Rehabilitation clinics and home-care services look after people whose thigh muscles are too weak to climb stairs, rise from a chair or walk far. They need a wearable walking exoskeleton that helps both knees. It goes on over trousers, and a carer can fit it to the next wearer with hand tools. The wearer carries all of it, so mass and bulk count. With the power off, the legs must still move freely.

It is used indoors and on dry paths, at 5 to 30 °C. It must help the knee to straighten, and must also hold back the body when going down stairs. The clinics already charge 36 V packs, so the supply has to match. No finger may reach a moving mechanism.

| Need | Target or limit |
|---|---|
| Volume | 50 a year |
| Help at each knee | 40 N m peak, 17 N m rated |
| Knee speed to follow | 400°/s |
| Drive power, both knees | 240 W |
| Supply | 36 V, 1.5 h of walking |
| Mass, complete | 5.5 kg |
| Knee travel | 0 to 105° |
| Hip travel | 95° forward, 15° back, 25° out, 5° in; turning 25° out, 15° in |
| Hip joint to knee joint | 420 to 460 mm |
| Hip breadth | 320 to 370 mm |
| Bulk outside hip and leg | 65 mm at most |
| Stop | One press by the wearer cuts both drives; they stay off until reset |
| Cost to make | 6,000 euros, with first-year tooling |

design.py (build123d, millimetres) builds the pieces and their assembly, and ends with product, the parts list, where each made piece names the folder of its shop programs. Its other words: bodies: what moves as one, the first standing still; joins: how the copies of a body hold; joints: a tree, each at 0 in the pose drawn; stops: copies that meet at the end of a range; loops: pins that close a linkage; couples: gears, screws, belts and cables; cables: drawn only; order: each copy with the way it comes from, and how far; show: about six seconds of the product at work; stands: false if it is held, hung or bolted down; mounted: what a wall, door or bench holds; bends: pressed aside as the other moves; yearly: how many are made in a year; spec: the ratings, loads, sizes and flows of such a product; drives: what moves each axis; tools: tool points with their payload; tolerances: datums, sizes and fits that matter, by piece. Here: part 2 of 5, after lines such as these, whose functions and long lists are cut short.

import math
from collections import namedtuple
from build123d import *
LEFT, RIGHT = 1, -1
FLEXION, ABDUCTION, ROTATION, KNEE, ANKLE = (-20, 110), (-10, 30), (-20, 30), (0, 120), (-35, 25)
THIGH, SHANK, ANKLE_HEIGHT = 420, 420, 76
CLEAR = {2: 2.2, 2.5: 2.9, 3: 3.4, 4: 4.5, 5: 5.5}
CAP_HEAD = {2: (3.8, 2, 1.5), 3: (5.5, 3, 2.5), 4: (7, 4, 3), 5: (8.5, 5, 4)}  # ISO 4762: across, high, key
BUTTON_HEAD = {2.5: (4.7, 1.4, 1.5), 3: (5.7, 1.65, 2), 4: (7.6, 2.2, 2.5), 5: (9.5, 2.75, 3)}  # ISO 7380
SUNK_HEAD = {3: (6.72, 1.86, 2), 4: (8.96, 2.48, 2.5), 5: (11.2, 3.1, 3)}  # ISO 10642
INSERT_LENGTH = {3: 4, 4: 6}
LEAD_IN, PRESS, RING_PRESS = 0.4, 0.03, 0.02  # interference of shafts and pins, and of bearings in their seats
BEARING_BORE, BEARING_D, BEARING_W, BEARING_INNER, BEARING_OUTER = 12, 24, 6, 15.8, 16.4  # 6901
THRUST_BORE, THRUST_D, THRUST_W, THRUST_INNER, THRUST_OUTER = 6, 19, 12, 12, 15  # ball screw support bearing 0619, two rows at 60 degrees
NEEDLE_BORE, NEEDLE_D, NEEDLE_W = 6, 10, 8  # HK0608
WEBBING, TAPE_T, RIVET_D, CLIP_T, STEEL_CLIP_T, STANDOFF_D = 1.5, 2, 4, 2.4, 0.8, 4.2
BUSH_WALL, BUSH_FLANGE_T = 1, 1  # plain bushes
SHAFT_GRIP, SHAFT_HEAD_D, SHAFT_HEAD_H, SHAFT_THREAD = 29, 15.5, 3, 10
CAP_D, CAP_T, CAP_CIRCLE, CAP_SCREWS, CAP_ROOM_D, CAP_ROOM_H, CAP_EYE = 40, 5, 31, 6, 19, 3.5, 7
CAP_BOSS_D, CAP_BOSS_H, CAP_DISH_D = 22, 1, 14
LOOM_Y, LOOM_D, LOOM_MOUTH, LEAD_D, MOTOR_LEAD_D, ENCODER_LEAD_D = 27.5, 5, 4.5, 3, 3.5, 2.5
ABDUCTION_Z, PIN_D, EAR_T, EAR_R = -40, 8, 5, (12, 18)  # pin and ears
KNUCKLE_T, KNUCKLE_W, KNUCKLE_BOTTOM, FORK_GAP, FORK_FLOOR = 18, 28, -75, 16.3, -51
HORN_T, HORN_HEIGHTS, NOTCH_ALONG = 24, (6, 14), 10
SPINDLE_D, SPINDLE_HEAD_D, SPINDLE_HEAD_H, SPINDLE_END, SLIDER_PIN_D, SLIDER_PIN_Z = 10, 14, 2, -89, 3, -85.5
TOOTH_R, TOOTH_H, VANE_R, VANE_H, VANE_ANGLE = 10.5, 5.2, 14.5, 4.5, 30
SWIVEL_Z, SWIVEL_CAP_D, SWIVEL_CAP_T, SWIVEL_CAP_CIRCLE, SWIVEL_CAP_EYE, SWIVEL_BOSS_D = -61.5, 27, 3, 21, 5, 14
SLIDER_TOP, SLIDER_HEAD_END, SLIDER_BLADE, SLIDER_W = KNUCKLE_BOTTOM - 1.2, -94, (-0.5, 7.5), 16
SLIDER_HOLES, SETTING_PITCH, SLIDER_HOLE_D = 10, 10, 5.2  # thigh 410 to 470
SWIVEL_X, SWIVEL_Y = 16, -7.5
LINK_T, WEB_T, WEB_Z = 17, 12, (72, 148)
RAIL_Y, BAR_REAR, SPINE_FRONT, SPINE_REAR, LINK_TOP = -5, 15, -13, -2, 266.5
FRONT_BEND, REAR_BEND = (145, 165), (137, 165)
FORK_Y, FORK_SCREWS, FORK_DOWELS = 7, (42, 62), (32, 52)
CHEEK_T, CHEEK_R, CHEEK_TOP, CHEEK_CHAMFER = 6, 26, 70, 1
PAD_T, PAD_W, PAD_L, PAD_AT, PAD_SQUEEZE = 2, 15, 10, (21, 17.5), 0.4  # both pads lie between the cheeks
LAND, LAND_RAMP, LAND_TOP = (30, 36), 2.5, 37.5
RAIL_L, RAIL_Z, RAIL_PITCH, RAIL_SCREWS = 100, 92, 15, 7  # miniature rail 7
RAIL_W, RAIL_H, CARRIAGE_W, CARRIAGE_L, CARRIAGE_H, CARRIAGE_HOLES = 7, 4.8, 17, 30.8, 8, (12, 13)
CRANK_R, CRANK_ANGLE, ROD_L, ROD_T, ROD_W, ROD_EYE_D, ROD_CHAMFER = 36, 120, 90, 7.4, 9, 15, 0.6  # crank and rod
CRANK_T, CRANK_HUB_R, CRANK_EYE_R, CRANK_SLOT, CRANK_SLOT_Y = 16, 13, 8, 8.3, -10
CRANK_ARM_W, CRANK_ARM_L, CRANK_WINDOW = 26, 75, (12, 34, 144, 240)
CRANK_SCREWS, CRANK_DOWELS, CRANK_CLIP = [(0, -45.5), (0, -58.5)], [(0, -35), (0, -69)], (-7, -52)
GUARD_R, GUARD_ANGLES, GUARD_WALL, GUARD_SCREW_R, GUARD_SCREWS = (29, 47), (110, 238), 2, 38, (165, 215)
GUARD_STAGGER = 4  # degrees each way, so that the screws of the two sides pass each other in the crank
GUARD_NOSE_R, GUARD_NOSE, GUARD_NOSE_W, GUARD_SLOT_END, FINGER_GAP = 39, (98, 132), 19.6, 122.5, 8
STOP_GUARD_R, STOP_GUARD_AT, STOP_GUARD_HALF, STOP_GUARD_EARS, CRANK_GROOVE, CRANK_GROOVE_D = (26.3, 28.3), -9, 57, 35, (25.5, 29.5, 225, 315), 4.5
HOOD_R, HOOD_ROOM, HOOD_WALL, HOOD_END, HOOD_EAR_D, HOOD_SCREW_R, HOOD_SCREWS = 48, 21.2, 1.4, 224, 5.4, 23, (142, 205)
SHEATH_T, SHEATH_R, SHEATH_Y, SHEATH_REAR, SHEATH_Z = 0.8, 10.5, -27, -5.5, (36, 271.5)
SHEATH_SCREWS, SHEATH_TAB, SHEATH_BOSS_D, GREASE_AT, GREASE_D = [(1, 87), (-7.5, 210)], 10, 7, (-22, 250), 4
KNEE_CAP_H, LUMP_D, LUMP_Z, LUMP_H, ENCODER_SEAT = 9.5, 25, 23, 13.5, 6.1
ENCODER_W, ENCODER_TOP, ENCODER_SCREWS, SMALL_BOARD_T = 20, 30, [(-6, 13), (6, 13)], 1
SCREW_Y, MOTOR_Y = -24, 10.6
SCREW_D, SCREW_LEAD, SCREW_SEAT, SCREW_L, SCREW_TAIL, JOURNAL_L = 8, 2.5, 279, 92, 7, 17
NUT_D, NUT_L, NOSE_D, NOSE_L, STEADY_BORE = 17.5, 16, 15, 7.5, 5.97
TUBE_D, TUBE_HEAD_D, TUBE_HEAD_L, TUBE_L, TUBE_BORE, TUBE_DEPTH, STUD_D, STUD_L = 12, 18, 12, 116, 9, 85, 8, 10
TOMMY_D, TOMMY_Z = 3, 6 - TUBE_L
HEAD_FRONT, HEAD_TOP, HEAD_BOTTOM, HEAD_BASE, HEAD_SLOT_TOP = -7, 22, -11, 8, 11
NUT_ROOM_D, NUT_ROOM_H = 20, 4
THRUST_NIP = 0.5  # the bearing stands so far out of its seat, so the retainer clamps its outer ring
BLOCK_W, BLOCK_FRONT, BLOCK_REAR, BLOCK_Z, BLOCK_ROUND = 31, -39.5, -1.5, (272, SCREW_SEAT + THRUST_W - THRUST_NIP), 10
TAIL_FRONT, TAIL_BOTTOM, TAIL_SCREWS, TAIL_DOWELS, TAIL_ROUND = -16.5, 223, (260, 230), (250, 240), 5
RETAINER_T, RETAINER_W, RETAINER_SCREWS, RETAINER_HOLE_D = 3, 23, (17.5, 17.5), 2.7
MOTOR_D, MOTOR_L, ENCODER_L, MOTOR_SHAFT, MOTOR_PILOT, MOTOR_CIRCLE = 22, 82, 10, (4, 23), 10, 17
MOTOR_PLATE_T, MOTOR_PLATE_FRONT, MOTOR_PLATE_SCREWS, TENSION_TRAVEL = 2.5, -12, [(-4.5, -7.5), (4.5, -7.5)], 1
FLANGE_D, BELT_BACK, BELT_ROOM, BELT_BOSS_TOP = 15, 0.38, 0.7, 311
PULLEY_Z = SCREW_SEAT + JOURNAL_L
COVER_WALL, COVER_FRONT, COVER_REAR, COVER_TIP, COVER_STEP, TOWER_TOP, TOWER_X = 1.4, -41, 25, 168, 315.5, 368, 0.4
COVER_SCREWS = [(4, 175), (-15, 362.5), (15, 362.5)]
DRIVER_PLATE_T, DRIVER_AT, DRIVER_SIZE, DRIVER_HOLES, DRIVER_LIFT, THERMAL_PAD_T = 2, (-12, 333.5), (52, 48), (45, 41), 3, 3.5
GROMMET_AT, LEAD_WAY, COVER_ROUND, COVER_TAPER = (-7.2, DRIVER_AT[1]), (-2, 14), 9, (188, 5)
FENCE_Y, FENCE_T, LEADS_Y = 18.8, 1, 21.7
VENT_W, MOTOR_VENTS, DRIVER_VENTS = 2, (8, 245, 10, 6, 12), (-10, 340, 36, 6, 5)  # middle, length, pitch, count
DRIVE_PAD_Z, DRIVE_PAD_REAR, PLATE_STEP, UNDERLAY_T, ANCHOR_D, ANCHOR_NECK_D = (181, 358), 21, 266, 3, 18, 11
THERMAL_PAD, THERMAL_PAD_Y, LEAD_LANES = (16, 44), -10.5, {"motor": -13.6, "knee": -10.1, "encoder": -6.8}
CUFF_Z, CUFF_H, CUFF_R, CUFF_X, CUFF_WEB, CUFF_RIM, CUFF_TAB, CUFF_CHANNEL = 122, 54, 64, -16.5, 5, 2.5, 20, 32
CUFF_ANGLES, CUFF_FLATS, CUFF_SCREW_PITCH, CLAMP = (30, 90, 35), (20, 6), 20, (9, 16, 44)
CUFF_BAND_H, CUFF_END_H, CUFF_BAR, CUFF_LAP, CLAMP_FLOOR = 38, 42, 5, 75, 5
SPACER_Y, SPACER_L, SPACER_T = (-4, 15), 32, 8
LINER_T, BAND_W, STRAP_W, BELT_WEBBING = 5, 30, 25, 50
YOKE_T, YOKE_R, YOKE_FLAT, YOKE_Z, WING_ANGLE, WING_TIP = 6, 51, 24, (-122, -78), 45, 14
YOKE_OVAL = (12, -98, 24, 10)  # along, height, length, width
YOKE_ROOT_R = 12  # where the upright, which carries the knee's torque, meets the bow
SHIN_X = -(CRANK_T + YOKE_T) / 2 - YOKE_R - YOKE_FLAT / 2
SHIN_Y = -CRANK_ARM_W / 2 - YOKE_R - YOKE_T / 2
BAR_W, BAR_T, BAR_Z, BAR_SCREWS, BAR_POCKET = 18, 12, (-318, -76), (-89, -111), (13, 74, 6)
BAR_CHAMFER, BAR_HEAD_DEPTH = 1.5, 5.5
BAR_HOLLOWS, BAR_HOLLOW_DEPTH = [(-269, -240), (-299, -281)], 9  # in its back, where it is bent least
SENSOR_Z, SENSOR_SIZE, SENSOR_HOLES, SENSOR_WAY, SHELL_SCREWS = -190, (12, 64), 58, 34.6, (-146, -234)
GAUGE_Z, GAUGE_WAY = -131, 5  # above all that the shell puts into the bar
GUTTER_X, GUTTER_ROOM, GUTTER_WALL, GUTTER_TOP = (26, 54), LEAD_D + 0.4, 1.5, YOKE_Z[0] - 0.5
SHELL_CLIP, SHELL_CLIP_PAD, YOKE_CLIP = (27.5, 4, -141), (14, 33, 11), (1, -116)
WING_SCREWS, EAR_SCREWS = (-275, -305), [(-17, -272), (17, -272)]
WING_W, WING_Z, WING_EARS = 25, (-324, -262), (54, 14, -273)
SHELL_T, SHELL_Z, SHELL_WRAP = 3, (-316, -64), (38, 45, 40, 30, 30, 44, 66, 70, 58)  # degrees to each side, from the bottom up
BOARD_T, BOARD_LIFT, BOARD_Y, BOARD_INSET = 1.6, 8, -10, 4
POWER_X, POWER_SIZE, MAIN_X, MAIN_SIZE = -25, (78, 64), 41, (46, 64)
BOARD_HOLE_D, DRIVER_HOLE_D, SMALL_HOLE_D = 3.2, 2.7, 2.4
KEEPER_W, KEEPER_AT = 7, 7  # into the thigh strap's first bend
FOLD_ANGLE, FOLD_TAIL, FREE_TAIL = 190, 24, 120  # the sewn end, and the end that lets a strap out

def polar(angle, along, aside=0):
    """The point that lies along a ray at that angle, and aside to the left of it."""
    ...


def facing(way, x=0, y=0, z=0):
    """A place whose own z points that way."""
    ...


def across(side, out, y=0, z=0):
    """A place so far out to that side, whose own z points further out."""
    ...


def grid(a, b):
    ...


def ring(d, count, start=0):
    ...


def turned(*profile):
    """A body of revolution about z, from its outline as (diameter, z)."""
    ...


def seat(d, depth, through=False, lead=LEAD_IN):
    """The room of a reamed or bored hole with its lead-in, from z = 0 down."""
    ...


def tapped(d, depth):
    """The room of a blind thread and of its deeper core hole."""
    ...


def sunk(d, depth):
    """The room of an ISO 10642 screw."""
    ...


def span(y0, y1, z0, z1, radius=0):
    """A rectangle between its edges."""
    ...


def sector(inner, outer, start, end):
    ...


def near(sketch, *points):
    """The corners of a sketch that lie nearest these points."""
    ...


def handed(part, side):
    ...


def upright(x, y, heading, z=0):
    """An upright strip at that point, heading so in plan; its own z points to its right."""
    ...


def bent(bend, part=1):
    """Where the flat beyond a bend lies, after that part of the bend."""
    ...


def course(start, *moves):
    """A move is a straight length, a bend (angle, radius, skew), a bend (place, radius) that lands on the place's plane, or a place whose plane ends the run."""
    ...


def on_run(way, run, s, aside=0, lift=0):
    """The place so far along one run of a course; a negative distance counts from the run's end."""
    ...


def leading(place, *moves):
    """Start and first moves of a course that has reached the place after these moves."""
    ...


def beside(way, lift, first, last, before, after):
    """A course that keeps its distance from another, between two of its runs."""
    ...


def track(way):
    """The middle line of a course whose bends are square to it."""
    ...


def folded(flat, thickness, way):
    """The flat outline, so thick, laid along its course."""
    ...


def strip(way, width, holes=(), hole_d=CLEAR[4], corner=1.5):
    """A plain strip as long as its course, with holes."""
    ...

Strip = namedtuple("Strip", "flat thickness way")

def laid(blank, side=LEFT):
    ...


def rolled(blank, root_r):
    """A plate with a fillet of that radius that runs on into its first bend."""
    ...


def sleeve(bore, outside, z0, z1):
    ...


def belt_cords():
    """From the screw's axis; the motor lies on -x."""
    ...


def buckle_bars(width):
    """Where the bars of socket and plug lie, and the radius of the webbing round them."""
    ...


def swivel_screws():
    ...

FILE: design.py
def make_hip_knuckle():
    root, tip = (polar(90 - (ABDUCTION[1] - ABDUCTION[0]) / 2, r, -EAR_T / 2) for r in (NOTCH_ALONG, EAR_R[1]))
    half = [root, tip, *[(HORN_T / 2, z) for z in HORN_HEIGHTS[::-1]], (KNUCKLE_T / 2, 0), (KNUCKLE_T / 2, KNUCKLE_BOTTOM - ABDUCTION_Z)]
    with BuildPart() as knuckle:
        with BuildSketch(Plane.XZ.shift_origin((0, 0, ABDUCTION_Z))) as outline:  # the notch between two horns stops abduction
            Polygon(*half, *[(-x, z) for x, z in half[::-1]], align=None)
            for (x, z), radius in ((root, 2.2), (half[2], 2), (half[3], 4), (half[4], 6)):
                fillet(near(outline, (x, z), (-x, z)), radius)
        extrude(amount=KNUCKLE_W / 2, both=True)
        with BuildSketch(Plane.XY.offset(KNUCKLE_BOTTOM)):  # two teeth stop the slider's vane
            add(sector(TOOTH_R, KNUCKLE_W, VANE_ANGLE + ROTATION[1], 180 - VANE_ANGLE - ROTATION[1]))
            add(sector(TOOTH_R, KNUCKLE_W, VANE_ANGLE - ROTATION[0] - 180, ROTATION[0] - VANE_ANGLE))
            Rectangle(KNUCKLE_T, KNUCKLE_W, mode=Mode.INTERSECT)
        extrude(amount=-TOOTH_H)
        with BuildSketch(Plane.XY.offset(FORK_FLOOR)):
            Rectangle(2 * HORN_T, FORK_GAP)
        extrude(amount=-FORK_FLOOR, mode=Mode.SUBTRACT)
        with Locations((0, 0, FORK_FLOOR)):
            add(seat(SPINDLE_D + 2 * BUSH_WALL, FORK_FLOOR - KNUCKLE_BOTTOM, through=True), mode=Mode.SUBTRACT)
        with Locations(facing((0, 1, 0), 0, KNUCKLE_W / 2, ABDUCTION_Z)):
            add(seat(PIN_D - PRESS, KNUCKLE_W + 1), mode=Mode.SUBTRACT)
        with Locations(*[across(side, KNUCKLE_T / 2, 0, SWIVEL_Z) for side in (LEFT, RIGHT)]), Locations(*swivel_screws()):
            add(tapped(2.5, 4), mode=Mode.SUBTRACT)
    return knuckle.part


def make_swivel_cap():
    top = SWIVEL_CAP_T + CAP_BOSS_H
    with BuildPart() as cap:
        add(turned((SWIVEL_CAP_EYE, 0), (SWIVEL_CAP_D, 0), (SWIVEL_CAP_D, SWIVEL_CAP_T - 0.6), (SWIVEL_CAP_D - 1.2, SWIVEL_CAP_T), (SWIVEL_BOSS_D, SWIVEL_CAP_T), (SWIVEL_BOSS_D, top), (SWIVEL_CAP_EYE, top)))
        with Locations(*swivel_screws()):
            Hole(CLEAR[2.5] / 2)
    return cap.part


def make_swivel_spindle():
    d, under = SPINDLE_D - 0.02, FORK_FLOOR + BUSH_FLANGE_T
    with BuildPart() as spindle:
        add(turned((0, SPINDLE_END), (d - 1, SPINDLE_END), (d, SPINDLE_END + 0.5), (d, under), (SPINDLE_HEAD_D, under), (SPINDLE_HEAD_D, under + SPINDLE_HEAD_H), (0, under + SPINDLE_HEAD_H)))
        with Locations(across(1, 0, 0, SLIDER_PIN_Z)):
            Hole(SLIDER_PIN_D / 2)
    return spindle.part


def slider_holes():
    top = TAIL_SCREWS[0] + SETTING_PITCH - THIGH
    return [top - k * SETTING_PITCH for k in range(SLIDER_HOLES)]


def make_length_slider():
    inner, outer = SLIDER_BLADE
    with BuildPart() as slider:
        with BuildSketch(Plane.YZ.offset(inner)) as blade:
            add(span(-SLIDER_W / 2, SLIDER_W / 2, slider_holes()[-1] - SLIDER_W / 2, SLIDER_HEAD_END))
            fillet(blade.vertices().group_by(Axis.Y)[0], SLIDER_W / 2 - 1)
        extrude(amount=outer - inner)
        with BuildSketch(Plane.XY.offset(SLIDER_HEAD_END)):
            Rectangle(SLIDER_W, SLIDER_W)
        extrude(amount=SLIDER_TOP - VANE_H - SLIDER_HEAD_END)
        with BuildSketch(Plane.XY.offset(SLIDER_TOP)) as vane:
            Circle(SLIDER_W / 2 - 0.2)
            add(sector(0, VANE_R, -VANE_ANGLE, VANE_ANGLE))
            fillet(near(vane, *[polar(k * VANE_ANGLE, SLIDER_W / 2) for k in (-1, 1)]), 1.6)
        extrude(amount=-VANE_H)
        with Locations((0, 0, SLIDER_TOP)):
            add(seat(SPINDLE_D, SLIDER_TOP - SPINDLE_END + 1.5), mode=Mode.SUBTRACT)
        with Locations(across(1, 0, 0, SLIDER_PIN_Z)):
            Hole((SLIDER_PIN_D - PRESS) / 2)
        with Locations(*[across(1, 0, 0, z) for z in slider_holes()]):
            Hole(SLIDER_HOLE_D / 2)
    return slider.part


# Thigh
ARM_ANGLE = 270 + KNEE[1] - 360  # of the crank's arm, with the knee shut
STOPS = [(CRANK_ANGLE, PAD_AT[0], PAD_SQUEEZE - CRANK_EYE_R - PAD_T), (ARM_ANGLE, PAD_AT[1], CRANK_ARM_W / 2 + PAD_T)]  # ray, along, aside


def rail_screws():
    return [RAIL_Z + RAIL_PITCH * (k - RAIL_SCREWS // 2) for k in range(RAIL_SCREWS)]


def cuff_screws():
    return [CUFF_Z + k * CUFF_SCREW_PITCH / 2 for k in (-1, 1)]


def make_thigh_link():
    straight, shut = STOPS[0][2], STOPS[1][2]
    nose = [(RAIL_Y, LAND_TOP), *[polar(CRANK_ANGLE, along, -CRANK_EYE_R) for along in LAND[::-1]], polar(CRANK_ANGLE, LAND[0] - LAND_RAMP, straight)]
    tip, heel = polar(CRANK_ANGLE, shut, straight), (BAR_REAR, shut / math.cos(math.radians(ARM_ANGLE)) + BAR_REAR * math.tan(math.radians(ARM_ANGLE)))
    bends = [(BAR_REAR, REAR_BEND[0]), (SPINE_REAR, REAR_BEND[1])], [(SPINE_FRONT, FRONT_BEND[1]), (RAIL_Y, FRONT_BEND[0])]
    with BuildPart() as link:
        with BuildSketch(Plane.YZ) as outline:  # the straight knee squeezes its pad, and then lies on the land of the nose
            Polygon(*nose, tip, heel, *bends[0], (SPINE_REAR, LINK_TOP), (SPINE_FRONT, LINK_TOP), *bends[1], align=None)
            fillet(near(outline, *bends[0], *bends[1]), 14)
            fillet(near(outline, tip), 1)
            fillet(near(outline, heel), 5)
            fillet(near(outline, nose[0], nose[-1]), 5.2)
        extrude(amount=LINK_T / 2, both=True)
        for side in (LEFT, RIGHT):  # the thin web
            with BuildSketch(Plane.YZ.offset(side * WEB_T / 2)):
                add(span(-30, 30, *WEB_Z))
            extrude(amount=side * LINK_T, mode=Mode.SUBTRACT)
        with BuildSketch(Plane.YZ):  # bosses for the sheath
            with Locations(*SHEATH_SCREWS):
                Circle(SHEATH_BOSS_D / 2)
        extrude(amount=SHEATH_R, both=True)
        for d, holes in ((3, [*SHEATH_SCREWS, (FORK_Y, CUFF_Z)]), (4, [(FORK_Y, z) for z in FORK_SCREWS]), (5, [(SWIVEL_Y, z) for z in TAIL_SCREWS]), (CLEAR[4], [(FORK_Y, z) for z in cuff_screws()])):
            with Locations(*[across(1, 0, y, z) for y, z in holes]):
                Hole(d / 2)
        with Locations(*[across(1, LINK_T / 2, FORK_Y, z) for z in FORK_DOWELS], *[across(1, LINK_T / 2, SWIVEL_Y, z) for z in TAIL_DOWELS]):
            add(seat(4 - PRESS, LINK_T + 1, lead=0.3), mode=Mode.SUBTRACT)
        with Locations(*[facing((0, -1, 0), 0, RAIL_Y, z) for z in rail_screws()]):
            add(tapped(2, 5), mode=Mode.SUBTRACT)
    return link.part


def cheek_outline():
    with BuildSketch() as outline:
        Circle(CHEEK_R)
        add(span(RAIL_Y, BAR_REAR, 0, CHEEK_TOP))
        fillet(near(outline, (RAIL_Y, CHEEK_TOP), (BAR_REAR, CHEEK_TOP)), 7)
        fillet(near(outline, (RAIL_Y, CHEEK_R)), 15)
        fillet(near(outline, (BAR_REAR, CHEEK_R - 5)), 6)
    return outline.sketch


def hood_screws():
    return [polar(angle, HOOD_SCREW_R) for angle in HOOD_SCREWS]


def stop_guard_screws():
    return [polar(STOP_GUARD_AT + k * STOP_GUARD_EARS, HOOD_SCREW_R) for k in (-1, 1)]


def make_fork_cheek():
    with BuildPart() as cheek:
        with BuildSketch(Plane.YZ):
            add(cheek_outline())
        extrude(amount=CHEEK_T / 2, both=True)
        chamfer([e for face in cheek.faces().filter_by(Axis.X) for e in face.edges()], CHEEK_CHAMFER)
        with Locations(across(1, CHEEK_T / 2)):
            add(seat(BEARING_D - RING_PRESS, CHEEK_T, through=True), mode=Mode.SUBTRACT)
            for d, holes in ((2.5, [*hood_screws(), *stop_guard_screws()]), (3, ring(CAP_CIRCLE, CAP_SCREWS)), (CLEAR[4], [(FORK_Y, z) for z in FORK_SCREWS]), (4, [(FORK_Y, z) for z in FORK_DOWELS])):
                with Locations(*holes):
                    Hole(d / 2)
    return cheek.part


def stop_pad_outline():
    return span(-PAD_W / 2, PAD_W / 2, -PAD_L / 2, PAD_L / 2, 1)


def make_stop_pad():
    with BuildPart() as pad:
        extrude(stop_pad_outline(), amount=PAD_T)
    return pad.part


def guard_holes(side):
    return [polar(angle + side * GUARD_STAGGER, GUARD_SCREW_R) for angle in GUARD_SCREWS]


def make_crank():
    """Drawn with the knee shut, where the floor of the rod's slot stands upright."""
    pin, rim, shut = polar(CRANK_ANGLE, CRANK_R), CRANK_R + CRANK_EYE_R, Rot(KNEE[1], 0, 0)
    plane = Plane(shut * across(1, 0))
    with BuildPart() as crank:
        with BuildSketch(plane) as outline:
            Circle(CRANK_HUB_R)
            add(sector(0, rim, CRANK_ANGLE, 270))
            with Locations(pin):
                Circle(CRANK_EYE_R)
            Polygon((0, 0), polar(CRANK_ANGLE, 0, -CRANK_EYE_R), polar(CRANK_ANGLE, CRANK_R, -CRANK_EYE_R), pin, align=None)
            add(span(-CRANK_ARM_W / 2, CRANK_ARM_W / 2, -CRANK_ARM_L, 0))
            fillet(near(outline, (-CRANK_ARM_W / 2, -rim), (-CRANK_ARM_W / 2, -CRANK_ARM_L), (CRANK_ARM_W / 2, -CRANK_ARM_L)), 5.5)
            fillet(near(outline, polar(CRANK_ANGLE, 10, -CRANK_EYE_R)), 5.5)
            window = sector(*CRANK_WINDOW)
            add(window.face().fillet_2d(5.5, window.vertices()), mode=Mode.SUBTRACT)
        extrude(amount=CRANK_T / 2, both=True)
        with BuildSketch(plane):  # shoulders for the inner rings
            Circle(SHAFT_HEAD_D / 2)
        extrude(amount=LINK_T / 2, both=True)
        for side in (LEFT, RIGHT):  # grooves, in which the stop guards run
            with BuildSketch(plane.offset(side * CRANK_T / 2)):
                add(sector(*CRANK_GROOVE))
            extrude(amount=-side * CRANK_GROOVE_D, mode=Mode.SUBTRACT)
        with BuildSketch(Plane.YZ):
            add(span(-2 * rim, CRANK_SLOT_Y, -2 * rim, 2 * rim))
        extrude(amount=CRANK_SLOT / 2, both=True, mode=Mode.SUBTRACT)
        with Locations(shut * across(1, LINK_T / 2)):
            add(seat(BEARING_BORE - PRESS, LINK_T + 1), mode=Mode.SUBTRACT)
            for d, holes in ((5, CRANK_SCREWS), (4, [CRANK_CLIP]), (3, [*guard_holes(LEFT), *guard_holes(RIGHT)])):
                with Locations(*holes):
                    Hole(d / 2)
        with Locations(shut * across(1, CRANK_T / 2, *pin)):
            add(seat(NEEDLE_BORE - PRESS, CRANK_T + 1, lead=0.3), mode=Mode.SUBTRACT)
        with Locations(*[shut * across(1, CRANK_T / 2, y, z) for y, z in CRANK_DOWELS]):  # dowels carry the knee's torque into the yoke
            add(seat(5 - PRESS, CRANK_T, through=True, lead=0.3), mode=Mode.SUBTRACT)
    return crank.part


def guard_screws():
    return [across(side, CRANK_T / 2 + 0.1 + GUARD_WALL, y, z) for side in (LEFT, RIGHT) for y, z in guard_holes(side)]


def make_crank_guard():
    """Its nose stays under the hood with the knee shut, and passes on both sides of rod and rail with the knee straight."""
    inner, outer = GUARD_R
    with BuildPart() as guard:
        with BuildSketch(Plane.YZ) as outline:
            add(sector(inner, outer, *GUARD_ANGLES))
            add(sector(GUARD_NOSE_R, outer, GUARD_NOSE[0], GUARD_ANGLES[0]))
            fillet(near(outline, *[polar(a, inner) for a in GUARD_ANGLES]), 6)
        extrude(amount=CRANK_T / 2 + 0.1 + GUARD_WALL, both=True)
        fillet(guard.edges().filter_by(GeomType.CIRCLE).filter_by(lambda e: abs(e.radius - outer) < 0.01), 3)
        with BuildSketch(Plane.YZ):
            Circle(outer - GUARD_WALL)
        extrude(amount=CRANK_T / 2 + 0.1, both=True, mode=Mode.SUBTRACT)
        for side in (LEFT, RIGHT):  # thinner where it enters the sheath
            with BuildSketch(Plane.YZ.offset(side * GUARD_NOSE_W / 2)):
                add(sector(0, HOOD_R, 90, GUARD_NOSE[1]))
            extrude(amount=side * GUARD_WALL, mode=Mode.SUBTRACT)
        with BuildSketch(Plane.YZ):  # the rod's slot is too narrow for a finger
            add(sector(0, HOOD_R, 90, GUARD_SLOT_END))
        extrude(amount=CRANK_SLOT / 2, both=True, mode=Mode.SUBTRACT)
        with Locations(*guard_screws()):
            add(sunk(3, CRANK_T / 2), mode=Mode.SUBTRACT)
    return guard.part


def make_stop_guard():
    """z = 0 lies on a cheek's outer face. Two of them shut the back of the fork, and with it the flexion stop, but for a slot."""
    inner, outer = STOP_GUARD_R
    with BuildPart() as guard:
        with BuildSketch():
            add(sector(inner, outer, -STOP_GUARD_HALF, STOP_GUARD_HALF))
        extrude(amount=FINGER_GAP / 2 - LINK_T / 2 - CHEEK_T)
        with BuildSketch():  # ears
            with Locations(*[Rot(0, 0, k * STOP_GUARD_EARS) * Pos(HOOD_SCREW_R + 3) for k in (-1, 1)]):
                SlotCenterToCenter(6, HOOD_EAR_D)
            add(sector(0, outer, -STOP_GUARD_HALF, STOP_GUARD_HALF), mode=Mode.INTERSECT)
            add(sector(CHEEK_R - 2 * CHEEK_CHAMFER, outer, -STOP_GUARD_HALF, STOP_GUARD_HALF))
        extrude(amount=HOOD_WALL)
        with Locations(*[polar(k * STOP_GUARD_EARS, HOOD_SCREW_R) for k in (-1, 1)]):
            Hole(CLEAR[2.5] / 2)
    return guard.part


def make_knee_hood():
    """Stands with the thigh, from the sheath down over the crank's eye; the guard turns inside it."""
    top, face, front = SHEATH_Z[0] - 0.5, LINK_T / 2 + CHEEK_T, SHEATH_Y - SHEATH_R - HOOD_WALL
    with BuildPart() as hood:
        with BuildSketch(Plane.YZ):
            add(sector(0, HOOD_R + HOOD_WALL, 135, HOOD_END))
            add(span(front, 0, 0, top))
        extrude(amount=HOOD_ROOM / 2 + HOOD_WALL, both=True)
        fillet(hood.edges().filter_by(GeomType.CIRCLE), HOOD_WALL)
        with BuildSketch(Plane.YZ):  # ears
            with Locations(*[Rot(0, 0, angle) * Pos(HOOD_SCREW_R + 3) for angle in HOOD_SCREWS]):
                SlotCenterToCenter(6, HOOD_EAR_D)
        extrude(amount=face + HOOD_WALL, both=True)
        with BuildSketch(Plane.YZ):
            add(offset(cheek_outline(), 0.4, mode=Mode.PRIVATE))
        extrude(amount=face, both=True, mode=Mode.SUBTRACT)
        with BuildSketch(Plane.YZ):
            Circle(HOOD_R)
        extrude(amount=HOOD_ROOM / 2, both=True, mode=Mode.SUBTRACT)
        with BuildSketch():  # the rod's way
            SlotCenterPoint((0, 0), (0, SHEATH_Y), 2 * SHEATH_R)
        extrude(amount=HOOD_R, mode=Mode.SUBTRACT)
        with Locations(*[across(1, 0, y, z) for y, z in hood_screws()]):
            Hole(CLEAR[2.5] / 2)
    return hood.part


def sheath():
    """A channel round screw, push tube, crosshead and rod. It comes off with four screws."""
    (low, high), radius, rear = SHEATH_Z, SHEATH_R + SHEATH_T / 2, SHEATH_SCREWS[0][0] + SHEATH_TAB / 2
    way = course(upright(radius, rear, -90), rear - SHEATH_Y, (180, radius), rear - SHEATH_Y)
    with BuildSketch() as flat:
        add(span(rear - SHEATH_REAR, way.length / 2 + 5, low, TAIL_BOTTOM - 2, 2))
        add(span(rear - TAIL_FRONT + 0.5, way.length / 2 + 5, low, high, 2))
        for y, z in SHEATH_SCREWS:
            add(span(rear - y - SHEATH_TAB / 2, way.length / 2, z - SHEATH_TAB / 2, z + SHEATH_TAB / 2, 4))
        for d, holes in ((CLEAR[3], SHEATH_SCREWS), (GREASE_D, [GREASE_AT])):
            with Locations(*[(rear - y, z) for y, z in holes]):
                Circle(d / 2, mode=Mode.SUBTRACT)
        mirror(about=Plane.YZ.offset(way.length / 2))
    return Strip(flat.sketch, SHEATH_T, way)


def make_sheath():
    return laid(sheath())


def make_knee_rod():
    """From its upper eye down. The needle cups stand out on both sides, so only their steel lips touch crank and crosshead."""
    with BuildPart() as rod:
        with BuildSketch(Plane.YZ) as outline:
            with Locations((0, 0), (0, -ROD_L)):
                Circle(ROD_EYE_D / 2)
            add(span(-ROD_W / 2, ROD_W / 2, -ROD_L, 0))
            fillet(outline.vertices().filter_by(lambda v: abs(abs(v.X) - ROD_W / 2) < 0.01), 12)
        extrude(amount=ROD_T / 2, both=True)
        chamfer([e for face in rod.faces().filter_by(Axis.X) for e in face.edges()], ROD_CHAMFER)
        with Locations(across(1, ROD_T / 2), across(1, ROD_T / 2, 0, -ROD_L)):
            add(seat(NEEDLE_D - RING_PRESS, ROD_T + 1, lead=0.3), mode=Mode.SUBTRACT)
    return rod.part


def make_crosshead():
    """From its pin."""
    base = RAIL_Y - CARRIAGE_H - SCREW_Y
    with BuildPart() as head:
        with BuildSketch(Plane.YZ) as outline:
            add(span(HEAD_FRONT, base, HEAD_BOTTOM, HEAD_TOP))
            fillet(near(outline, (HEAD_FRONT, HEAD_BOTTOM)), 2)
            chamfer(near(outline, (base, HEAD_TOP)), 4)
        extrude(amount=CARRIAGE_W / 2, both=True)
        with BuildSketch(Plane.XZ.offset(-HEAD_BASE)):
            add(span(-CRANK_SLOT / 2, CRANK_SLOT / 2, 2 * HEAD_BOTTOM, HEAD_SLOT_TOP, 3.2))
        extrude(amount=CARRIAGE_W, mode=Mode.SUBTRACT)
        with Locations((0, 0, HEAD_TOP)):
            Hole(STUD_D / 2, HEAD_TOP - HEAD_SLOT_TOP + 3.2)
        with Locations(across(1, CARRIAGE_W / 2)):
            add(seat(NEEDLE_BORE - PRESS, CARRIAGE_W + 1, lead=0.3), mode=Mode.SUBTRACT)
        with Locations(*[facing((0, -1, 0), x, 0, z) for x, z in grid(*CARRIAGE_HOLES)]):
            Hole(CLEAR[2] / 2)
    return head.part


def make_push_tube():
    """From the face that the ball nut seats on, down."""
    tip, relief = -TUBE_L - STUD_L, STUD_D - 2
    with BuildPart() as tube:
        outside = [(TUBE_HEAD_D - 0.8, 0), (TUBE_HEAD_D, -0.4), (TUBE_HEAD_D, 1 - TUBE_HEAD_L), (TUBE_D, -TUBE_HEAD_L - 2), (TUBE_D, 0.5 - TUBE_L), (TUBE_D - 1, -TUBE_L)]
        stud = [(relief, -TUBE_L), (relief, -TUBE_L - 2), (STUD_D, -TUBE_L - 2), (STUD_D, tip + 1), (relief, tip), (0, tip)]
        add(turned(*outside, *stud, (0, -TUBE_DEPTH), (TUBE_BORE, -TUBE_DEPTH), (TUBE_BORE, -NOSE_L - 3), (NOSE_D - 1, -NOSE_L - 3), (NOSE_D - 1, -NOSE_L - 1.5), (NOSE_D, -NOSE_L - 1.5), (NOSE_D, 0)))
        with Locations(across(1, 0, 0, TOMMY_Z)):  # for a bar, to tighten both threads
            Hole(TOMMY_D / 2)
    return tube.part


def make_steady_bush():
    return sleeve(STEADY_BORE, TUBE_BORE - 0.1, 0, SCREW_TAIL)


def make_drive_block():
    low, high = BLOCK_Z
    with BuildPart() as block:
        with BuildSketch(Plane.XY.offset(low)) as plan:
            add(span(-BLOCK_W / 2, BLOCK_W / 2, BLOCK_FRONT, BLOCK_REAR))
            fillet(plan.vertices().group_by(Axis.Y)[0], BLOCK_ROUND)
        extrude(amount=high - low)
        with BuildSketch(Plane.YZ) as tails:  # two tails straddle the thigh link
            add(span(TAIL_FRONT, BLOCK_REAR, TAIL_BOTTOM, low))
            fillet(tails.vertices().group_by(Axis.Y)[0], TAIL_ROUND)
        extrude(amount=BLOCK_W / 2, both=True)
        with BuildSketch(Plane.XZ.offset(-BLOCK_REAR)):
            add(span(-LINK_T / 2 - 0.02, LINK_T / 2 + 0.02, TAIL_BOTTOM - 10, low, 2.2))
        extrude(amount=BLOCK_REAR - BLOCK_FRONT, mode=Mode.SUBTRACT)
        with Locations((0, SCREW_Y, high)):
            add(seat(THRUST_D - RING_PRESS, THRUST_W - THRUST_NIP), mode=Mode.SUBTRACT)
            Hole(THRUST_OUTER / 2 + 0.25)
            with Locations(*grid(*RETAINER_SCREWS)):
                add(tapped(2.5, 6), mode=Mode.SUBTRACT)
        with Locations(facing((0, 0, -1), 0, SCREW_Y, low)):
            Hole(NUT_ROOM_D / 2, NUT_ROOM_H)
        with Locations(*[(x, y, high) for x, y in MOTOR_PLATE_SCREWS]):
            add(tapped(3, 7), mode=Mode.SUBTRACT)
        for d, heights in ((CLEAR[5], TAIL_SCREWS), (4, TAIL_DOWELS)):
            with Locations(*[across(1, 0, SWIVEL_Y, z) for z in heights]):
                Hole(d / 2)
    return block.part


def retainer_outline():
    with BuildSketch() as outline:
        RectangleRounded(RETAINER_W, RETAINER_W, 3)
        Circle(THRUST_OUTER / 2 + 0.3, mode=Mode.SUBTRACT)
    return outline.sketch


def make_bearing_retainer():
    with BuildPart() as retainer:
        extrude(retainer_outline(), amount=RETAINER_T)
        with Locations(*grid(*RETAINER_SCREWS)):
            Hole(RETAINER_HOLE_D / 2)
    return retainer.part


def motor_plate_outline():
    with BuildSketch() as outline:
        Circle(MOTOR_D / 2)
        add(span(-8.5, 8.5, MOTOR_PLATE_FRONT - MOTOR_Y, 0, 2))
        Circle(MOTOR_PILOT / 2 + 0.1, mode=Mode.SUBTRACT)
        with Locations(*[(x, y - MOTOR_Y) for x, y in MOTOR_PLATE_SCREWS]):  # slots, to tighten the belt
            SlotCenterToCenter(TENSION_TRAVEL, CLEAR[3], rotation=90, mode=Mode.SUBTRACT)
    return outline.sketch


def make_motor_plate():
    with BuildPart() as plate:
        extrude(motor_plate_outline(), amount=MOTOR_PLATE_T)
        with PolarLocations(MOTOR_CIRCLE / 2, 3, 90):
            Hole(CLEAR[2] / 2)
    return plate.part


def cover_profile(inset, front):
    """The drive cover from the side; below the block it reaches to front."""
    corners = [(front, COVER_TIP + inset), (COVER_REAR - inset, COVER_TIP + inset), (COVER_REAR - inset, TOWER_TOP - inset), (COVER_FRONT + inset, TOWER_TOP - inset)]
    with BuildSketch() as profile:
        Polygon(*corners, (COVER_FRONT + inset, BLOCK_Z[1] + 0.2 - 2 * inset), (front, BLOCK_Z[1] + 0.2 - 2 * inset), align=None)
        for corner, radius in zip(corners[1:], (14, 6, 12)):
            fillet(near(profile, corner), radius - inset)
    return profile.sketch


def cover_body(inset):
    """The outside of the drive cover, or the room so far inside it."""
    inner, outer, top = -BLOCK_W / 2 - inset, BLOCK_W / 2 - 0.2 - inset, COVER_STEP - inset
    taper_z, taper_x = COVER_TAPER
    with BuildPart() as body:
        with BuildSketch(Plane.XZ) as front:
            Polygon((inner, COVER_TIP), (taper_x - inset, COVER_TIP), (outer, taper_z), (outer, top), (TOWER_X - inset, top), (TOWER_X - inset, TOWER_TOP - inset), (inner, TOWER_TOP - inset), align=None)
            fillet(near(front, (outer, top), (TOWER_X, TOWER_TOP)), 3 - inset)
            fillet(near(front, (outer, taper_z)), 8)
        extrude(amount=50, both=True)
        with BuildSketch() as plan:
            add(span(inner, outer, COVER_FRONT + inset - 0.01, COVER_REAR - inset + 0.01))
            fillet(near(plan, (outer, COVER_REAR)), COVER_ROUND - inset)
            fillet(near(plan, (outer, COVER_FRONT)), BLOCK_ROUND - inset)
        extrude(amount=TOWER_TOP + 1, mode=Mode.INTERSECT)
        with BuildSketch(Plane.YZ):
            add(cover_profile(inset, BLOCK_REAR + 0.2 - 2 * inset))
        extrude(amount=BLOCK_W, both=True, mode=Mode.INTERSECT)
        with BuildSketch(Plane.XY.offset(BELT_BOSS_TOP - inset)):  # boss over the belt
            with Locations(Pos(0, SCREW_Y) * Rot(0, 0, -90)):
                add(Face(belt_cords().offset_2d(BELT_BACK + BELT_ROOM + COVER_WALL - inset)))
            add(span(0, BLOCK_W, COVER_FRONT, 0), mode=Mode.INTERSECT)
        extrude(amount=BLOCK_Z[1] + 0.2 - inset - BELT_BOSS_TOP)
    return body.part


def make_drive_cover(side):
    face = -BLOCK_W / 2
    with BuildPart() as cover:
        add(cover_body(0))
        add(cover_body(COVER_WALL), mode=Mode.SUBTRACT)
        with BuildPart():
            with BuildSketch(Plane.YZ.offset(face)):  # bosses
                with Locations(*COVER_SCREWS):
                    Circle(4.3)
            extrude(amount=BLOCK_W)
            with BuildSketch(Plane.YZ.offset(face)):  # the fence keeps the leads from the belt
                add(span(FENCE_Y, FENCE_Y + FENCE_T, PULLEY_Z, COVER_STEP))
            extrude(amount=BLOCK_W)
            add(cover_body(COVER_WALL / 2), mode=Mode.INTERSECT)
        with BuildSketch(Plane.YZ.offset(face)):  # vents, on the side away from the wearer
            for y, z, long, pitch, count in (MOTOR_VENTS, DRIVER_VENTS):
                with Locations((y, z)), GridLocations(0, pitch, 1, count):
                    SlotOverall(long, VENT_W)
        extrude(amount=BLOCK_W, mode=Mode.SUBTRACT)
        with Locations(*[across(-1, -face, y, z) for y, z in COVER_SCREWS]):
            Hole(2, INSERT_LENGTH[3] + 2)
        with Locations(facing((0, 1, 0), GROMMET_AT[0], COVER_REAR, GROMMET_AT[1])):
            Hole(4, 3)
        with BuildSketch(Plane.XZ.offset(-COVER_REAR)):  # loom and knee lead drop into notches with their plugs on
            add(span(face, GROMMET_AT[0], GROMMET_AT[1] - 3.5, GROMMET_AT[1] + 3.5))
        extrude(amount=3, mode=Mode.SUBTRACT)
        with BuildSketch(Plane.XY.offset(COVER_TIP)):
            SlotCenterPoint((face, LEAD_WAY[1]), LEAD_WAY, LEAD_D + 1)
        extrude(amount=5, mode=Mode.SUBTRACT)
    return handed(cover.part, side)


def driver_holes():
    return [(DRIVER_AT[0] + y, DRIVER_AT[1] + z) for y, z in grid(*DRIVER_HOLES)]


def driver_plate_outline():
    with BuildSketch() as outline:
        add(cover_profile(0, BLOCK_REAR - 1))
        add(span(TAIL_FRONT, 0, TAIL_BOTTOM, BLOCK_Z[1], 5))
        add(span(COVER_FRONT, 0, PLATE_STEP, COVER_STEP, 10))
        for d, holes in ((CLEAR[5], [(SWIVEL_Y, z) for z in TAIL_SCREWS]), (CLEAR[3], COVER_SCREWS)):
            with Locations(*holes):
                Circle(d / 2, mode=Mode.SUBTRACT)
    return outline.sketch


def make_driver_plate():
    """Shuts the drive on the wearer's side, under the drive pad, and leads the driver's heat into the drive block."""
    with BuildPart() as plate:
        extrude(driver_plate_outline(), amount=DRIVER_PLATE_T)
        with Locations(*driver_holes()):
            Hole(STANDOFF_D / 2)
    return plate.part


def drive_pad_outline():
    low, high = DRIVE_PAD_Z
    with BuildSketch() as outline:
        add(span(BLOCK_FRONT, DRIVE_PAD_REAR, PLATE_STEP, high, 10))
        add(span(TAIL_FRONT, DRIVE_PAD_REAR, TAIL_BOTTOM - 2, high, 5))
        add(span(BLOCK_REAR - 1, DRIVE_PAD_REAR, low, high, 5))
    return outline.sketch


def make_drive_pad():
    """In one piece over liners, strap and screw heads, it keeps all of the warm plate and block from the thigh."""
    with BuildPart() as pad:
        extrude(drive_pad_outline(), amount=LINER_T)
    return pad.part

def plate_liner_outline(way):
    """Above (1) or below (-1) the thigh strap, and as thick as the strap's anchor and the screw's head are high."""
    edge = TAIL_SCREWS[0] + way * (STRAP_W + 1) / 2
    with BuildSketch() as outline:
        add(drive_pad_outline())
        add(span(COVER_FRONT, COVER_REAR, edge, edge + way * TOWER_TOP), mode=Mode.INTERSECT)
        with Locations((SWIVEL_Y, TAIL_SCREWS[1])):
            Circle(BUTTON_HEAD[5][0] / 2 + 0.5, mode=Mode.SUBTRACT)
    return outline.sketch


def make_plate_liner(way):
    with BuildPart() as liner:
        extrude(plate_liner_outline(way), amount=UNDERLAY_T)
    return liner.part


def make_strap_anchor():
    """Its neck stands on the driver plate, through the thigh strap; the screw's head lies flush in its flange."""
    with BuildPart() as anchor:
        add(turned((0, -UNDERLAY_T), (ANCHOR_NECK_D, -UNDERLAY_T), (ANCHOR_NECK_D, WEBBING - UNDERLAY_T), (ANCHOR_D, WEBBING - UNDERLAY_T), (ANCHOR_D, -0.6), (ANCHOR_D - 1.2, 0), (0, 0)))
        add(sunk(5, UNDERLAY_T), mode=Mode.SUBTRACT)
    return anchor.part


def thermal_pad_outline():
    """Under the bridges, clear of the motor plug's pins."""
    return card(THERMAL_PAD)


def make_thermal_pad():
    with BuildPart() as pad:
        extrude(thermal_pad_outline(), amount=THERMAL_PAD_T)  # squeezed to 3 by the board
    return pad.part


def encoder_outline(play=0):
    with BuildSketch() as outline:
        Circle(ENCODER_W / 2 + play)
        add(span(-ENCODER_W / 2 - play, ENCODER_W / 2 + play, 0, ENCODER_TOP + play))
        fillet(outline.vertices().group_by(Axis.Y)[-1], 5 + play)
    return outline.sketch


def knee_cap_screws():
    return [polar(angle, CAP_CIRCLE / 2) for angle in (0, 180, 240, 300)]


def make_knee_cap():
    """z = 0 lies on the outer cheek."""
    with BuildPart() as cap:
        add(turned((0, 0), (CAP_D, 0), (CAP_D, KNEE_CAP_H), (0, KNEE_CAP_H)))
        fillet(cap.edges().sort_by(Axis.Z)[-1], 1.2)
        with BuildPart() as lump:  # room for the plugs
            with BuildSketch():
                with Locations((0, LUMP_Z - 3)):
                    SlotCenterToCenter(6, LUMP_D, rotation=90)
            extrude(amount=LUMP_H)
            fillet(lump.faces().sort_by(Axis.Z)[-1].edges(), 3)
        extrude(encoder_outline(0.4), amount=ENCODER_SEAT, mode=Mode.SUBTRACT)
        with Locations(*[(x, y, KNEE_CAP_H) for x, y in knee_cap_screws()]):
            CounterBoreHole(CLEAR[3] / 2, 3, 3)
        with Locations(*[facing((0, 0, -1), x, y, ENCODER_SEAT) for x, y in ENCODER_SCREWS]):
            Hole(0.85, 6.1)
        with BuildSketch(Plane.XZ.offset(-ENCODER_TOP - 3)):  # notches for the two leads
            with Locations((-3, 0), (3, 0)):
                SlotCenterToCenter(6, LEAD_D + 0.4, rotation=90)
        extrude(amount=4, both=True, mode=Mode.SUBTRACT)
    return cap.part


def circuit_board(outline, thickness, holes, hole_d):
    with BuildPart() as board:
        extrude(outline, amount=thickness)
        with Locations(*holes):
            Hole(hole_d / 2)
    return board.part


def card(size):
    return span(-size[0] / 2, size[0] / 2, -size[1] / 2, size[1] / 2, 2)


def card_holes(size):
    return grid(size[0] - 2 * BOARD_INSET, size[1] - 2 * BOARD_INSET)


def sensor_holes():
    return [(0, k * SENSOR_HOLES / 2) for k in (-1, 1)]


def make_encoder_board():
    return circuit_board(encoder_outline(), SMALL_BOARD_T, ENCODER_SCREWS, SMALL_HOLE_D)


def make_driver_board():
    return circuit_board(card(DRIVER_SIZE), BOARD_T, grid(*DRIVER_HOLES), DRIVER_HOLE_D)


def make_shank_board():
    return circuit_board(card(SENSOR_SIZE), SMALL_BOARD_T, sensor_holes(), SMALL_HOLE_D)


def make_power_board():
    return circuit_board(card(POWER_SIZE), BOARD_T, card_holes(POWER_SIZE), BOARD_HOLE_D)


def make_main_board():
    return circuit_board(card(MAIN_SIZE), BOARD_T, card_holes(MAIN_SIZE), BOARD_HOLE_D)


# Thigh cuff and straps
def cuff_course():
    rear, front, inner = CUFF_ANGLES
    return course(*leading(upright(CUFF_X, CUFF_FLATS[0] / 2, -90), CUFF_TAB, (rear, CUFF_R)), CUFF_FLATS[0], (front, CUFF_R), CUFF_FLATS[1], (inner, CUFF_R), CUFF_TAB)


def cuff_rivet():
    return on_run(cuff_course(), 0, 9, lift=-CUFF_WEB / 2 - CUFF_RIM) * Rot(180, 0, 0)


def cuff_band():
    """The metal core of the cuff, which carries the knee's torque to the thigh; the strap goes round the bar at its end."""
    way = cuff_course()
    with BuildSketch() as flat:
        add(span(1, way.length - 5, -CUFF_BAND_H / 2, CUFF_BAND_H / 2, 5))
        add(span(way.length - CUFF_TAB + 2, way.length, -CUFF_END_H / 2, CUFF_END_H / 2, 2))
        add(span(way.length - 2 * CUFF_BAR, way.length - CUFF_BAR, -CUFF_CHANNEL / 2, CUFF_CHANNEL / 2, 0.8), mode=Mode.SUBTRACT)
    return Strip(flat.sketch, CUFF_WEB, way)


def cuff_threads():
    return [across(1, CUFF_X + CUFF_WEB / 2, FORK_Y, z - CUFF_Z) for z in cuff_screws()]


def make_cuff_band():
    with BuildPart() as band:
        add(folded(*cuff_band()))
        with Locations(*cuff_threads()):
            Hole(2, CUFF_WEB + 1)
        with Locations(cuff_rivet()):
            Hole(RIVET_D / 2 + 0.1, 10)
    return band.part


def spacer_outline(play=0):
    return span(SPACER_Y[0] - play, SPACER_Y[1] + play, -SPACER_L / 2 - play, SPACER_L / 2 + play, 3 + play)


def make_cuff_spacer():
    with BuildPart() as spacer:
        extrude(spacer_outline(), amount=SPACER_T)
        with Locations(*[(FORK_Y, z - CUFF_Z) for z in cuff_screws()]):
            Hole(CLEAR[4] / 2)
    return spacer.part


def make_thigh_cuff():
    """The rim round the band."""
    way, outside = cuff_course(), -CUFF_WEB / 2 - CUFF_RIM
    groove = course(way.places[1] * bent(way.bends[1], 0.4) * Pos(way.bends[1].start * 0.6 + way.bends[1].end * 0.4), 0.1, (0.6 * CUFF_ANGLES[1], CUFF_R), CUFF_FLATS[1], (CUFF_ANGLES[2], CUFF_R), CUFF_TAB + 1)
    with BuildPart() as cuff:
        with BuildSketch(Plane(way.places[0] * Plane.YZ.location)) as section:
            add(span(-CUFF_H / 2, CUFF_H / 2, outside, CUFF_WEB / 2))
            fillet(section.vertices().group_by(Axis.Y)[0], 4)
            add(span(2 - CUFF_H / 2, CUFF_H / 2 - 2, -CUFF_WEB / 2, CUFF_WEB, 1.5), mode=Mode.SUBTRACT)
        sweep(path=track(way))
        with BuildSketch(Plane(groove.places[0] * Plane.YZ.location)):  # the channel between the raised rims
            Polygon((-CUFF_CHANNEL / 2, 0), (-CUFF_CHANNEL / 2, outside + 1.5), (-CUFF_CHANNEL / 2 - 2.5, outside - 1), (CUFF_CHANNEL / 2 + 2.5, outside - 1), (CUFF_CHANNEL / 2, outside + 1.5), (CUFF_CHANNEL / 2, 0), align=None)
        sweep(path=track(groove), mode=Mode.SUBTRACT)
        with BuildSketch(Plane.YZ):
            add(spacer_outline(0.3))
        extrude(amount=CUFF_X, mode=Mode.SUBTRACT)
        with Locations(cuff_rivet()):
            Hole(RIVET_D / 2 + 0.1, 10)
    return cuff.part


def make_cuff_clamp():
    """z = 0 lies on the thigh link, round the heads of the cuff's screws; its hook holds the knee lead against the link's back."""
    high, wide, long = CLAMP
    with BuildPart() as clamp:
        extrude(span(-wide / 2, wide / 2 + 6, -long / 2, long / 2, 6), amount=high)
        fillet(clamp.faces().sort_by(Axis.Z)[-1].edges(), 2.5)
        with Locations(*[(0, z - CUFF_Z, high) for z in cuff_screws()]):
            Hole(CAP_HEAD[4][0] / 2 + 0.3)
        with Locations((0, 0, high)):
            CounterBoreHole(CLEAR[3] / 2, 3.1, high - CLAMP_FLOOR)
        with Locations(facing((0, 1, 0), wide / 2 + 1, 0, 3.5)):
            Cylinder(LEAD_D / 2 + 0.2, long + 2, mode=Mode.SUBTRACT)
        with Locations((wide / 2 + 1, 0)):
            Box(LEAD_D - 0.4, long + 2, 7, mode=Mode.SUBTRACT)
    return clamp.part


def cuff_liner():
    way = beside(cuff_course(), (CUFF_WEB + LINER_T) / 2, 1, 3, CUFF_FLATS[0] - 2, 8)
    return Strip(strip(way, CUFF_H + 6, corner=6), LINER_T, way)


CUFF_FOLD, CUFF_STRAP_R = 4.4, 76


def cuff_loop():
    """Start and moves of the cuff's strap, from its rivet round the thigh to the band's bar."""
    cuff = cuff_course()
    bar = on_run(cuff, -1, -CUFF_BAR / 2, lift=CUFF_FOLD) * Rot(0, 180, 0)
    start = on_run(cuff, 0, 17, lift=-CUFF_WEB / 2 - CUFF_RIM - WEBBING / 2) * Rot(0, 180, 0)
    return start, (upright(0, 80, 180), 30), (upright(-160, 0, -90), CUFF_STRAP_R), (bar, 46), bar * Rot(0, 90, 0)


def lap_place(lift):
    return on_run(course(*cuff_loop()), 2, 0, lift=lift) * Rot(0, 180, 0)


def cuff_strap():
    """Through the band's slot and back onto itself, where the tape holds it."""
    lap = WEBBING + TAPE_T
    way = course(*cuff_loop(), (FOLD_ANGLE, CUFF_FOLD), (lap_place(lap), 40), lap_place(lap) * Rot(0, 90, 0), (CUFF_LAP, CUFF_STRAP_R + lap), 8)
    return Strip(strip(way, BAND_W, [(8, 0)], RIVET_D + 0.2), WEBBING, way)


def make_cuff_tape():
    """Hooks and loops, shut on each other."""
    lift = (WEBBING + TAPE_T) / 2
    way = course(*leading(lap_place(lift), 2), (CUFF_LAP, CUFF_STRAP_R + lift), 2)
    return laid(Strip(strip(way, STRAP_W), TAPE_T, way))


def strap_pad():
    way = beside(cuff_strap().way, -(WEBBING + LINER_T) / 2, 1, 3, 14, 9)
    return Strip(strip(way, CUFF_H + 20, corner=8), LINER_T, way)


def buckled(buckle, width, *turns, radius):
    """A loop of webbing from the buckle's plug round to its socket; the free end lies along its outside."""
    socket, plug, fold = buckle_bars(width)
    loop = *turns, (buckle, radius), buckle * Pos(socket) * Rot(0, 90, 0), (-FOLD_ANGLE, fold), FOLD_TAIL
    first, second = course(buckle * Pos(plug), *loop).bends[:2]
    rest = math.degrees((FREE_TAIL - second.start - 10) / (second.radius + 2 * fold))
    tail = 5, (-rest, second.radius + 2 * fold), second.start - first.end, (-first.angle, first.radius + 2 * fold), first.start
    return course(*leading(buckle * Pos(plug), *tail, (-180, fold)), *loop)


THIGH_BUCKLE = upright(-52, -74, -135)


def thigh_strap():
    outer = upright(-BLOCK_W / 2 - DRIVER_PLATE_T - WEBBING / 2, SWIVEL_Y, -90)
    way = buckled(THIGH_BUCKLE, STRAP_W, (upright(0, -99, 180), 38), (upright(-174, 0, 90), 70), (upright(0, 80, 0), 76), (outer, 76), radius=25)
    return Strip(strip(way, STRAP_W, [((way.places[-3].inverse() * outer).position.X, 0)], ANCHOR_NECK_D + 0.2), WEBBING, way)


def keeper_place():
    way = thigh_strap().way
    bend = way.bends[3]
    return way.places[3] * bent(bend, KEEPER_AT / (bend.end - bend.start)) * Pos(bend.start + KEEPER_AT, 0, -buckle_bars(STRAP_W)[2])


# Shank
def yoke():
    """Bolted to the crank's inner face, it goes round to the front of the shin and ends in a slotted wing."""
    way = course(upright(-(CRANK_T + YOKE_T) / 2, CRANK_ARM_W / 2, -90), CRANK_ARM_W, (90, YOKE_R), YOKE_FLAT, (WING_ANGLE, YOKE_R), WING_TIP)
    low, high = YOKE_Z
    wing = way.bends[1].start
    with BuildSketch() as flat:
        Polygon((0, low), (wing - 5, low), (wing, low + 5), (way.length, low + 5), (way.length, high - 5), (wing, high - 5), (wing - 5, high), (CRANK_ARM_W - 0.5, high), (CRANK_ARM_W - 0.5, -CHEEK_R - 3), (0.5, -CHEEK_R - 3), (0, high), align=None)
        fillet(near(flat, (0, low), (0, -CHEEK_R), (CRANK_ARM_W, -CHEEK_R), (way.length, low), (way.length, high)), 9)
        fillet(near(flat, (CRANK_ARM_W, high)), YOKE_ROOT_R)
        with Locations(YOKE_OVAL[:2]):
            SlotOverall(*YOKE_OVAL[2:], rotation=90, mode=Mode.SUBTRACT)
        for z in (-6.5, 6.5):
            add(span(wing - 3.2, way.length - 7, (low + high) / 2 + z - 3, (low + high) / 2 + z + 3, 2.9), mode=Mode.SUBTRACT)
    return Strip(flat.sketch, YOKE_T, way)


def make_yoke(side):
    with BuildPart() as piece:
        add(rolled(yoke(), YOKE_ROOT_R))
        with Locations(*[across(-1, CRANK_T / 2 + YOKE_T, y, z) for y, z in CRANK_SCREWS]):
            add(sunk(5, YOKE_T), mode=Mode.SUBTRACT)
        with Locations(*[across(-1, CRANK_T / 2 + YOKE_T, y, z) for y, z in CRANK_DOWELS]):
            Hole(2.5, YOKE_T)
        with Locations(*[facing((0, -1, 0), SHIN_X, SHIN_Y, z) for z in BAR_SCREWS]):
            Hole(2.5, YOKE_T)
        with Locations(across(1, -CRANK_T / 2, *YOKE_CLIP)):
            Hole(2, YOKE_T)
    return handed(piece.part, side)


def make_shin_bar():
    """y = 0 is its back."""
    wide, long, deep = BAR_POCKET
    with BuildPart() as bar:
        with BuildSketch(Plane.XZ):
            add(span(-BAR_W / 2, BAR_W / 2, *BAR_Z, 4))
        extrude(amount=BAR_T)
        chamfer(bar.faces().sort_by(Axis.Y)[0].edges(), BAR_CHAMFER)
        with BuildSketch(Plane.XZ):  # room for the shank board
            add(span(-wide / 2, wide / 2, SENSOR_Z - long / 2, SENSOR_Z + long / 2, 3.2))
        extrude(amount=deep, mode=Mode.SUBTRACT)
        with BuildSketch(Plane.XZ):
            add([span(-wide / 2, wide / 2, *ends, 3.2) for ends in BAR_HOLLOWS])
        extrude(amount=BAR_HOLLOW_DEPTH, mode=Mode.SUBTRACT)
        with Locations(*[facing((0, -1, 0), 0, -BAR_T, z) for z in BAR_SCREWS]):
            CounterBoreHole(CLEAR[5] / 2, 4.5, BAR_HEAD_DEPTH)
        with Locations(*[facing((0, 1, 0), z=z) for z in (*SHELL_SCREWS, *WING_SCREWS)]):
            add(tapped(4, 7), mode=Mode.SUBTRACT)
    return bar.part


def make_shin_wing():
    """Straddles the bar; its ears hold the shell, and with it the lower band; y = 0 is the bar's back."""
    reach, high, at = WING_EARS
    with BuildPart() as wing:
        with BuildSketch(Plane.XZ):
            add(span(-WING_W / 2, WING_W / 2, *WING_Z, 4))
        extrude(amount=BAR_T - 2)
        with BuildSketch(Plane.XZ):
            Rectangle(BAR_W + 0.2, 1000)
        extrude(amount=BAR_T, mode=Mode.SUBTRACT)
        with BuildSketch(Plane.XZ) as plate:
            add(span(-WING_W / 2, WING_W / 2, *WING_Z, 4))
            with Locations((0, at)):
                SlotOverall(reach, high)
            fillet(near(plate, *[(x, at + z) for x, z in grid(WING_W, high)]), 3.2)
        extrude(amount=-YOKE_T)
        with Locations(*[facing((0, 1, 0), 0, YOKE_T, z) for z in WING_SCREWS]):
            add(sunk(4, YOKE_T), mode=Mode.SUBTRACT)
        with Locations(*[facing((0, 1, 0), x, YOKE_T, z) for x, z in EAR_SCREWS]):
            Hole(2)
    return wing.part


SHIN_R = YOKE_R - YOKE_T / 2  # inside the yoke


def shin_course(inset, angle, tab):
    """Round the front of the shin, so far inside the yoke."""
    return course(*leading(upright(YOKE_FLAT / 2, YOKE_T + inset, 180), tab, (angle, SHIN_R - inset)), YOKE_FLAT, (angle, SHIN_R - inset), tab)


def make_shin_shell():
    """y = 0 is the bar's back."""
    low, high = SHELL_Z
    centre, inside = YOKE_T + SHIN_R, YOKE_T + WEBBING + SHELL_T
    with BuildPart() as shell:
        for k, angle in enumerate(SHELL_WRAP):
            with BuildSketch(Plane.XY.offset(low + k * (high - low) / (len(SHELL_WRAP) - 1))):
                x, y = polar(angle - 90, 2 * SHIN_R)
                Polygon((YOKE_FLAT / 2, centre), (-YOKE_FLAT / 2, centre), (-YOKE_FLAT / 2 - x, centre + y), (0, -2 * SHIN_R), (YOKE_FLAT / 2 + x, centre + y), align=None)
        loft()
        with BuildSketch(Plane.XY.offset(low + 0.5)):
            with Locations((0, centre)):
                SlotCenterToCenter(YOKE_FLAT, 2 * (SHIN_R - WEBBING))
                SlotCenterToCenter(YOKE_FLAT, 2 * (SHIN_R - WEBBING - SHELL_T), mode=Mode.SUBTRACT)
        extrude(amount=high - low - 1, mode=Mode.INTERSECT)
        with BuildSketch(Plane.XZ):  # the rib shuts the bar's pocket and carries the board
            add(span(-BAR_W / 2, BAR_W / 2, SHELL_SCREWS[1] - 7, SHELL_SCREWS[0] + 7, 4))
        extrude(amount=-inside + 1)
        for wall, high, mode in ((GUTTER_WALL, GUTTER_ROOM + GUTTER_WALL, Mode.ADD), (0, GUTTER_ROOM, Mode.SUBTRACT)):  # the shank lead's gutter, which the yoke's edge shuts
            with BuildSketch(Plane.XY.offset(GUTTER_TOP)):
                with Locations((0, centre)):
                    SlotCenterToCenter(YOKE_FLAT, 2 * (SHIN_R - WEBBING + GUTTER_ROOM + wall))
                    SlotCenterToCenter(YOKE_FLAT, 2 * (SHIN_R - WEBBING - wall), mode=Mode.SUBTRACT)
                add(span(*GUTTER_X, 0, centre), mode=Mode.INTERSECT)
                mirror(about=Plane.YZ)
            extrude(amount=-high, mode=mode)
        with BuildSketch(Plane.XY.offset(SHELL_CLIP[2])):  # pads for the clip that takes the lead's pull, on the left or the right leg
            add(span(*SHELL_CLIP_PAD[:2], SHELL_CLIP[1], centre))
            with Locations((0, centre)):
                SlotCenterToCenter(YOKE_FLAT, 2 * (SHIN_R - WEBBING - 1), mode=Mode.SUBTRACT)
            mirror(about=Plane.YZ)
        extrude(amount=SHELL_CLIP_PAD[2] / 2, both=True)
        with Locations(*[facing((0, -1, 0), side * SHELL_CLIP[0], *SHELL_CLIP[1:]) for side in (LEFT, RIGHT)]):
            Hole(2.5, INSERT_LENGTH[4] + 1)
        with BuildSketch(Plane.XZ):  # way of the strain gauge's tail, past the upper screw
            add(span(GAUGE_WAY - 1, GAUGE_WAY + 1, SENSOR_Z + SENSOR_WAY, GAUGE_Z))
        extrude(amount=-1.5, mode=Mode.SUBTRACT)
        with BuildSketch(Plane.XZ):  # the shank lead's notch
            add(span(-BAR_W, BAR_W, SENSOR_Z + SENSOR_WAY - 1.8, SENSOR_Z + SENSOR_WAY + 1.8))
        extrude(amount=-3.6, mode=Mode.SUBTRACT)
        with BuildSketch(Plane.XZ.offset(-YOKE_T)):  # pads on the wing's ears
            with Locations(*EAR_SCREWS):
                Circle(4.5)
        extrude(amount=-SHELL_T)
        with Locations(*[facing((0, 1, 0), x, inside, z) for x, z in (*[(0, z) for z in SHELL_SCREWS], *EAR_SCREWS)]):
            add(sunk(4, inside), mode=Mode.SUBTRACT)
            Cylinder(SUNK_HEAD[4][0] / 2 + 0.02, 2, align=(Align.CENTER, Align.CENTER, Align.MIN), mode=Mode.SUBTRACT)
        with Locations(*[facing((0, -1, 0), x, 0, SENSOR_Z + z) for x, z in sensor_holes()]):
            Hole(0.85, 6.5)
        with BuildSketch(Plane.XZ):  # way of the insole's lead and its plug
            with Locations((0, SENSOR_Z - SENSOR_WAY)):
                RectangleRounded(7, 3.6, 0.8)
        extrude(amount=-inside - 1, mode=Mode.SUBTRACT)
    return shell.part


def shin_liner(angle, high):
    way = shin_course(WEBBING + SHELL_T + LINER_T / 2, angle, 9)
    return Strip(strip(way, high, corner=8), LINER_T, way)


def calf_liner():
    return shin_liner(78, 80)


def ankle_liner():
    return shin_liner(42, 48)


SHIN_FRONT, BAND_RADIUS = upright(0, YOKE_T + WEBBING / 2, 180), SHIN_R - WEBBING / 2
BAND_SOCKET = 3 - buckle_bars(BAND_W)[0]
CALF_BUCKLE = on_run(course(SHIN_FRONT, YOKE_FLAT / 2, (112, BAND_RADIUS)), 1, BAND_SOCKET)
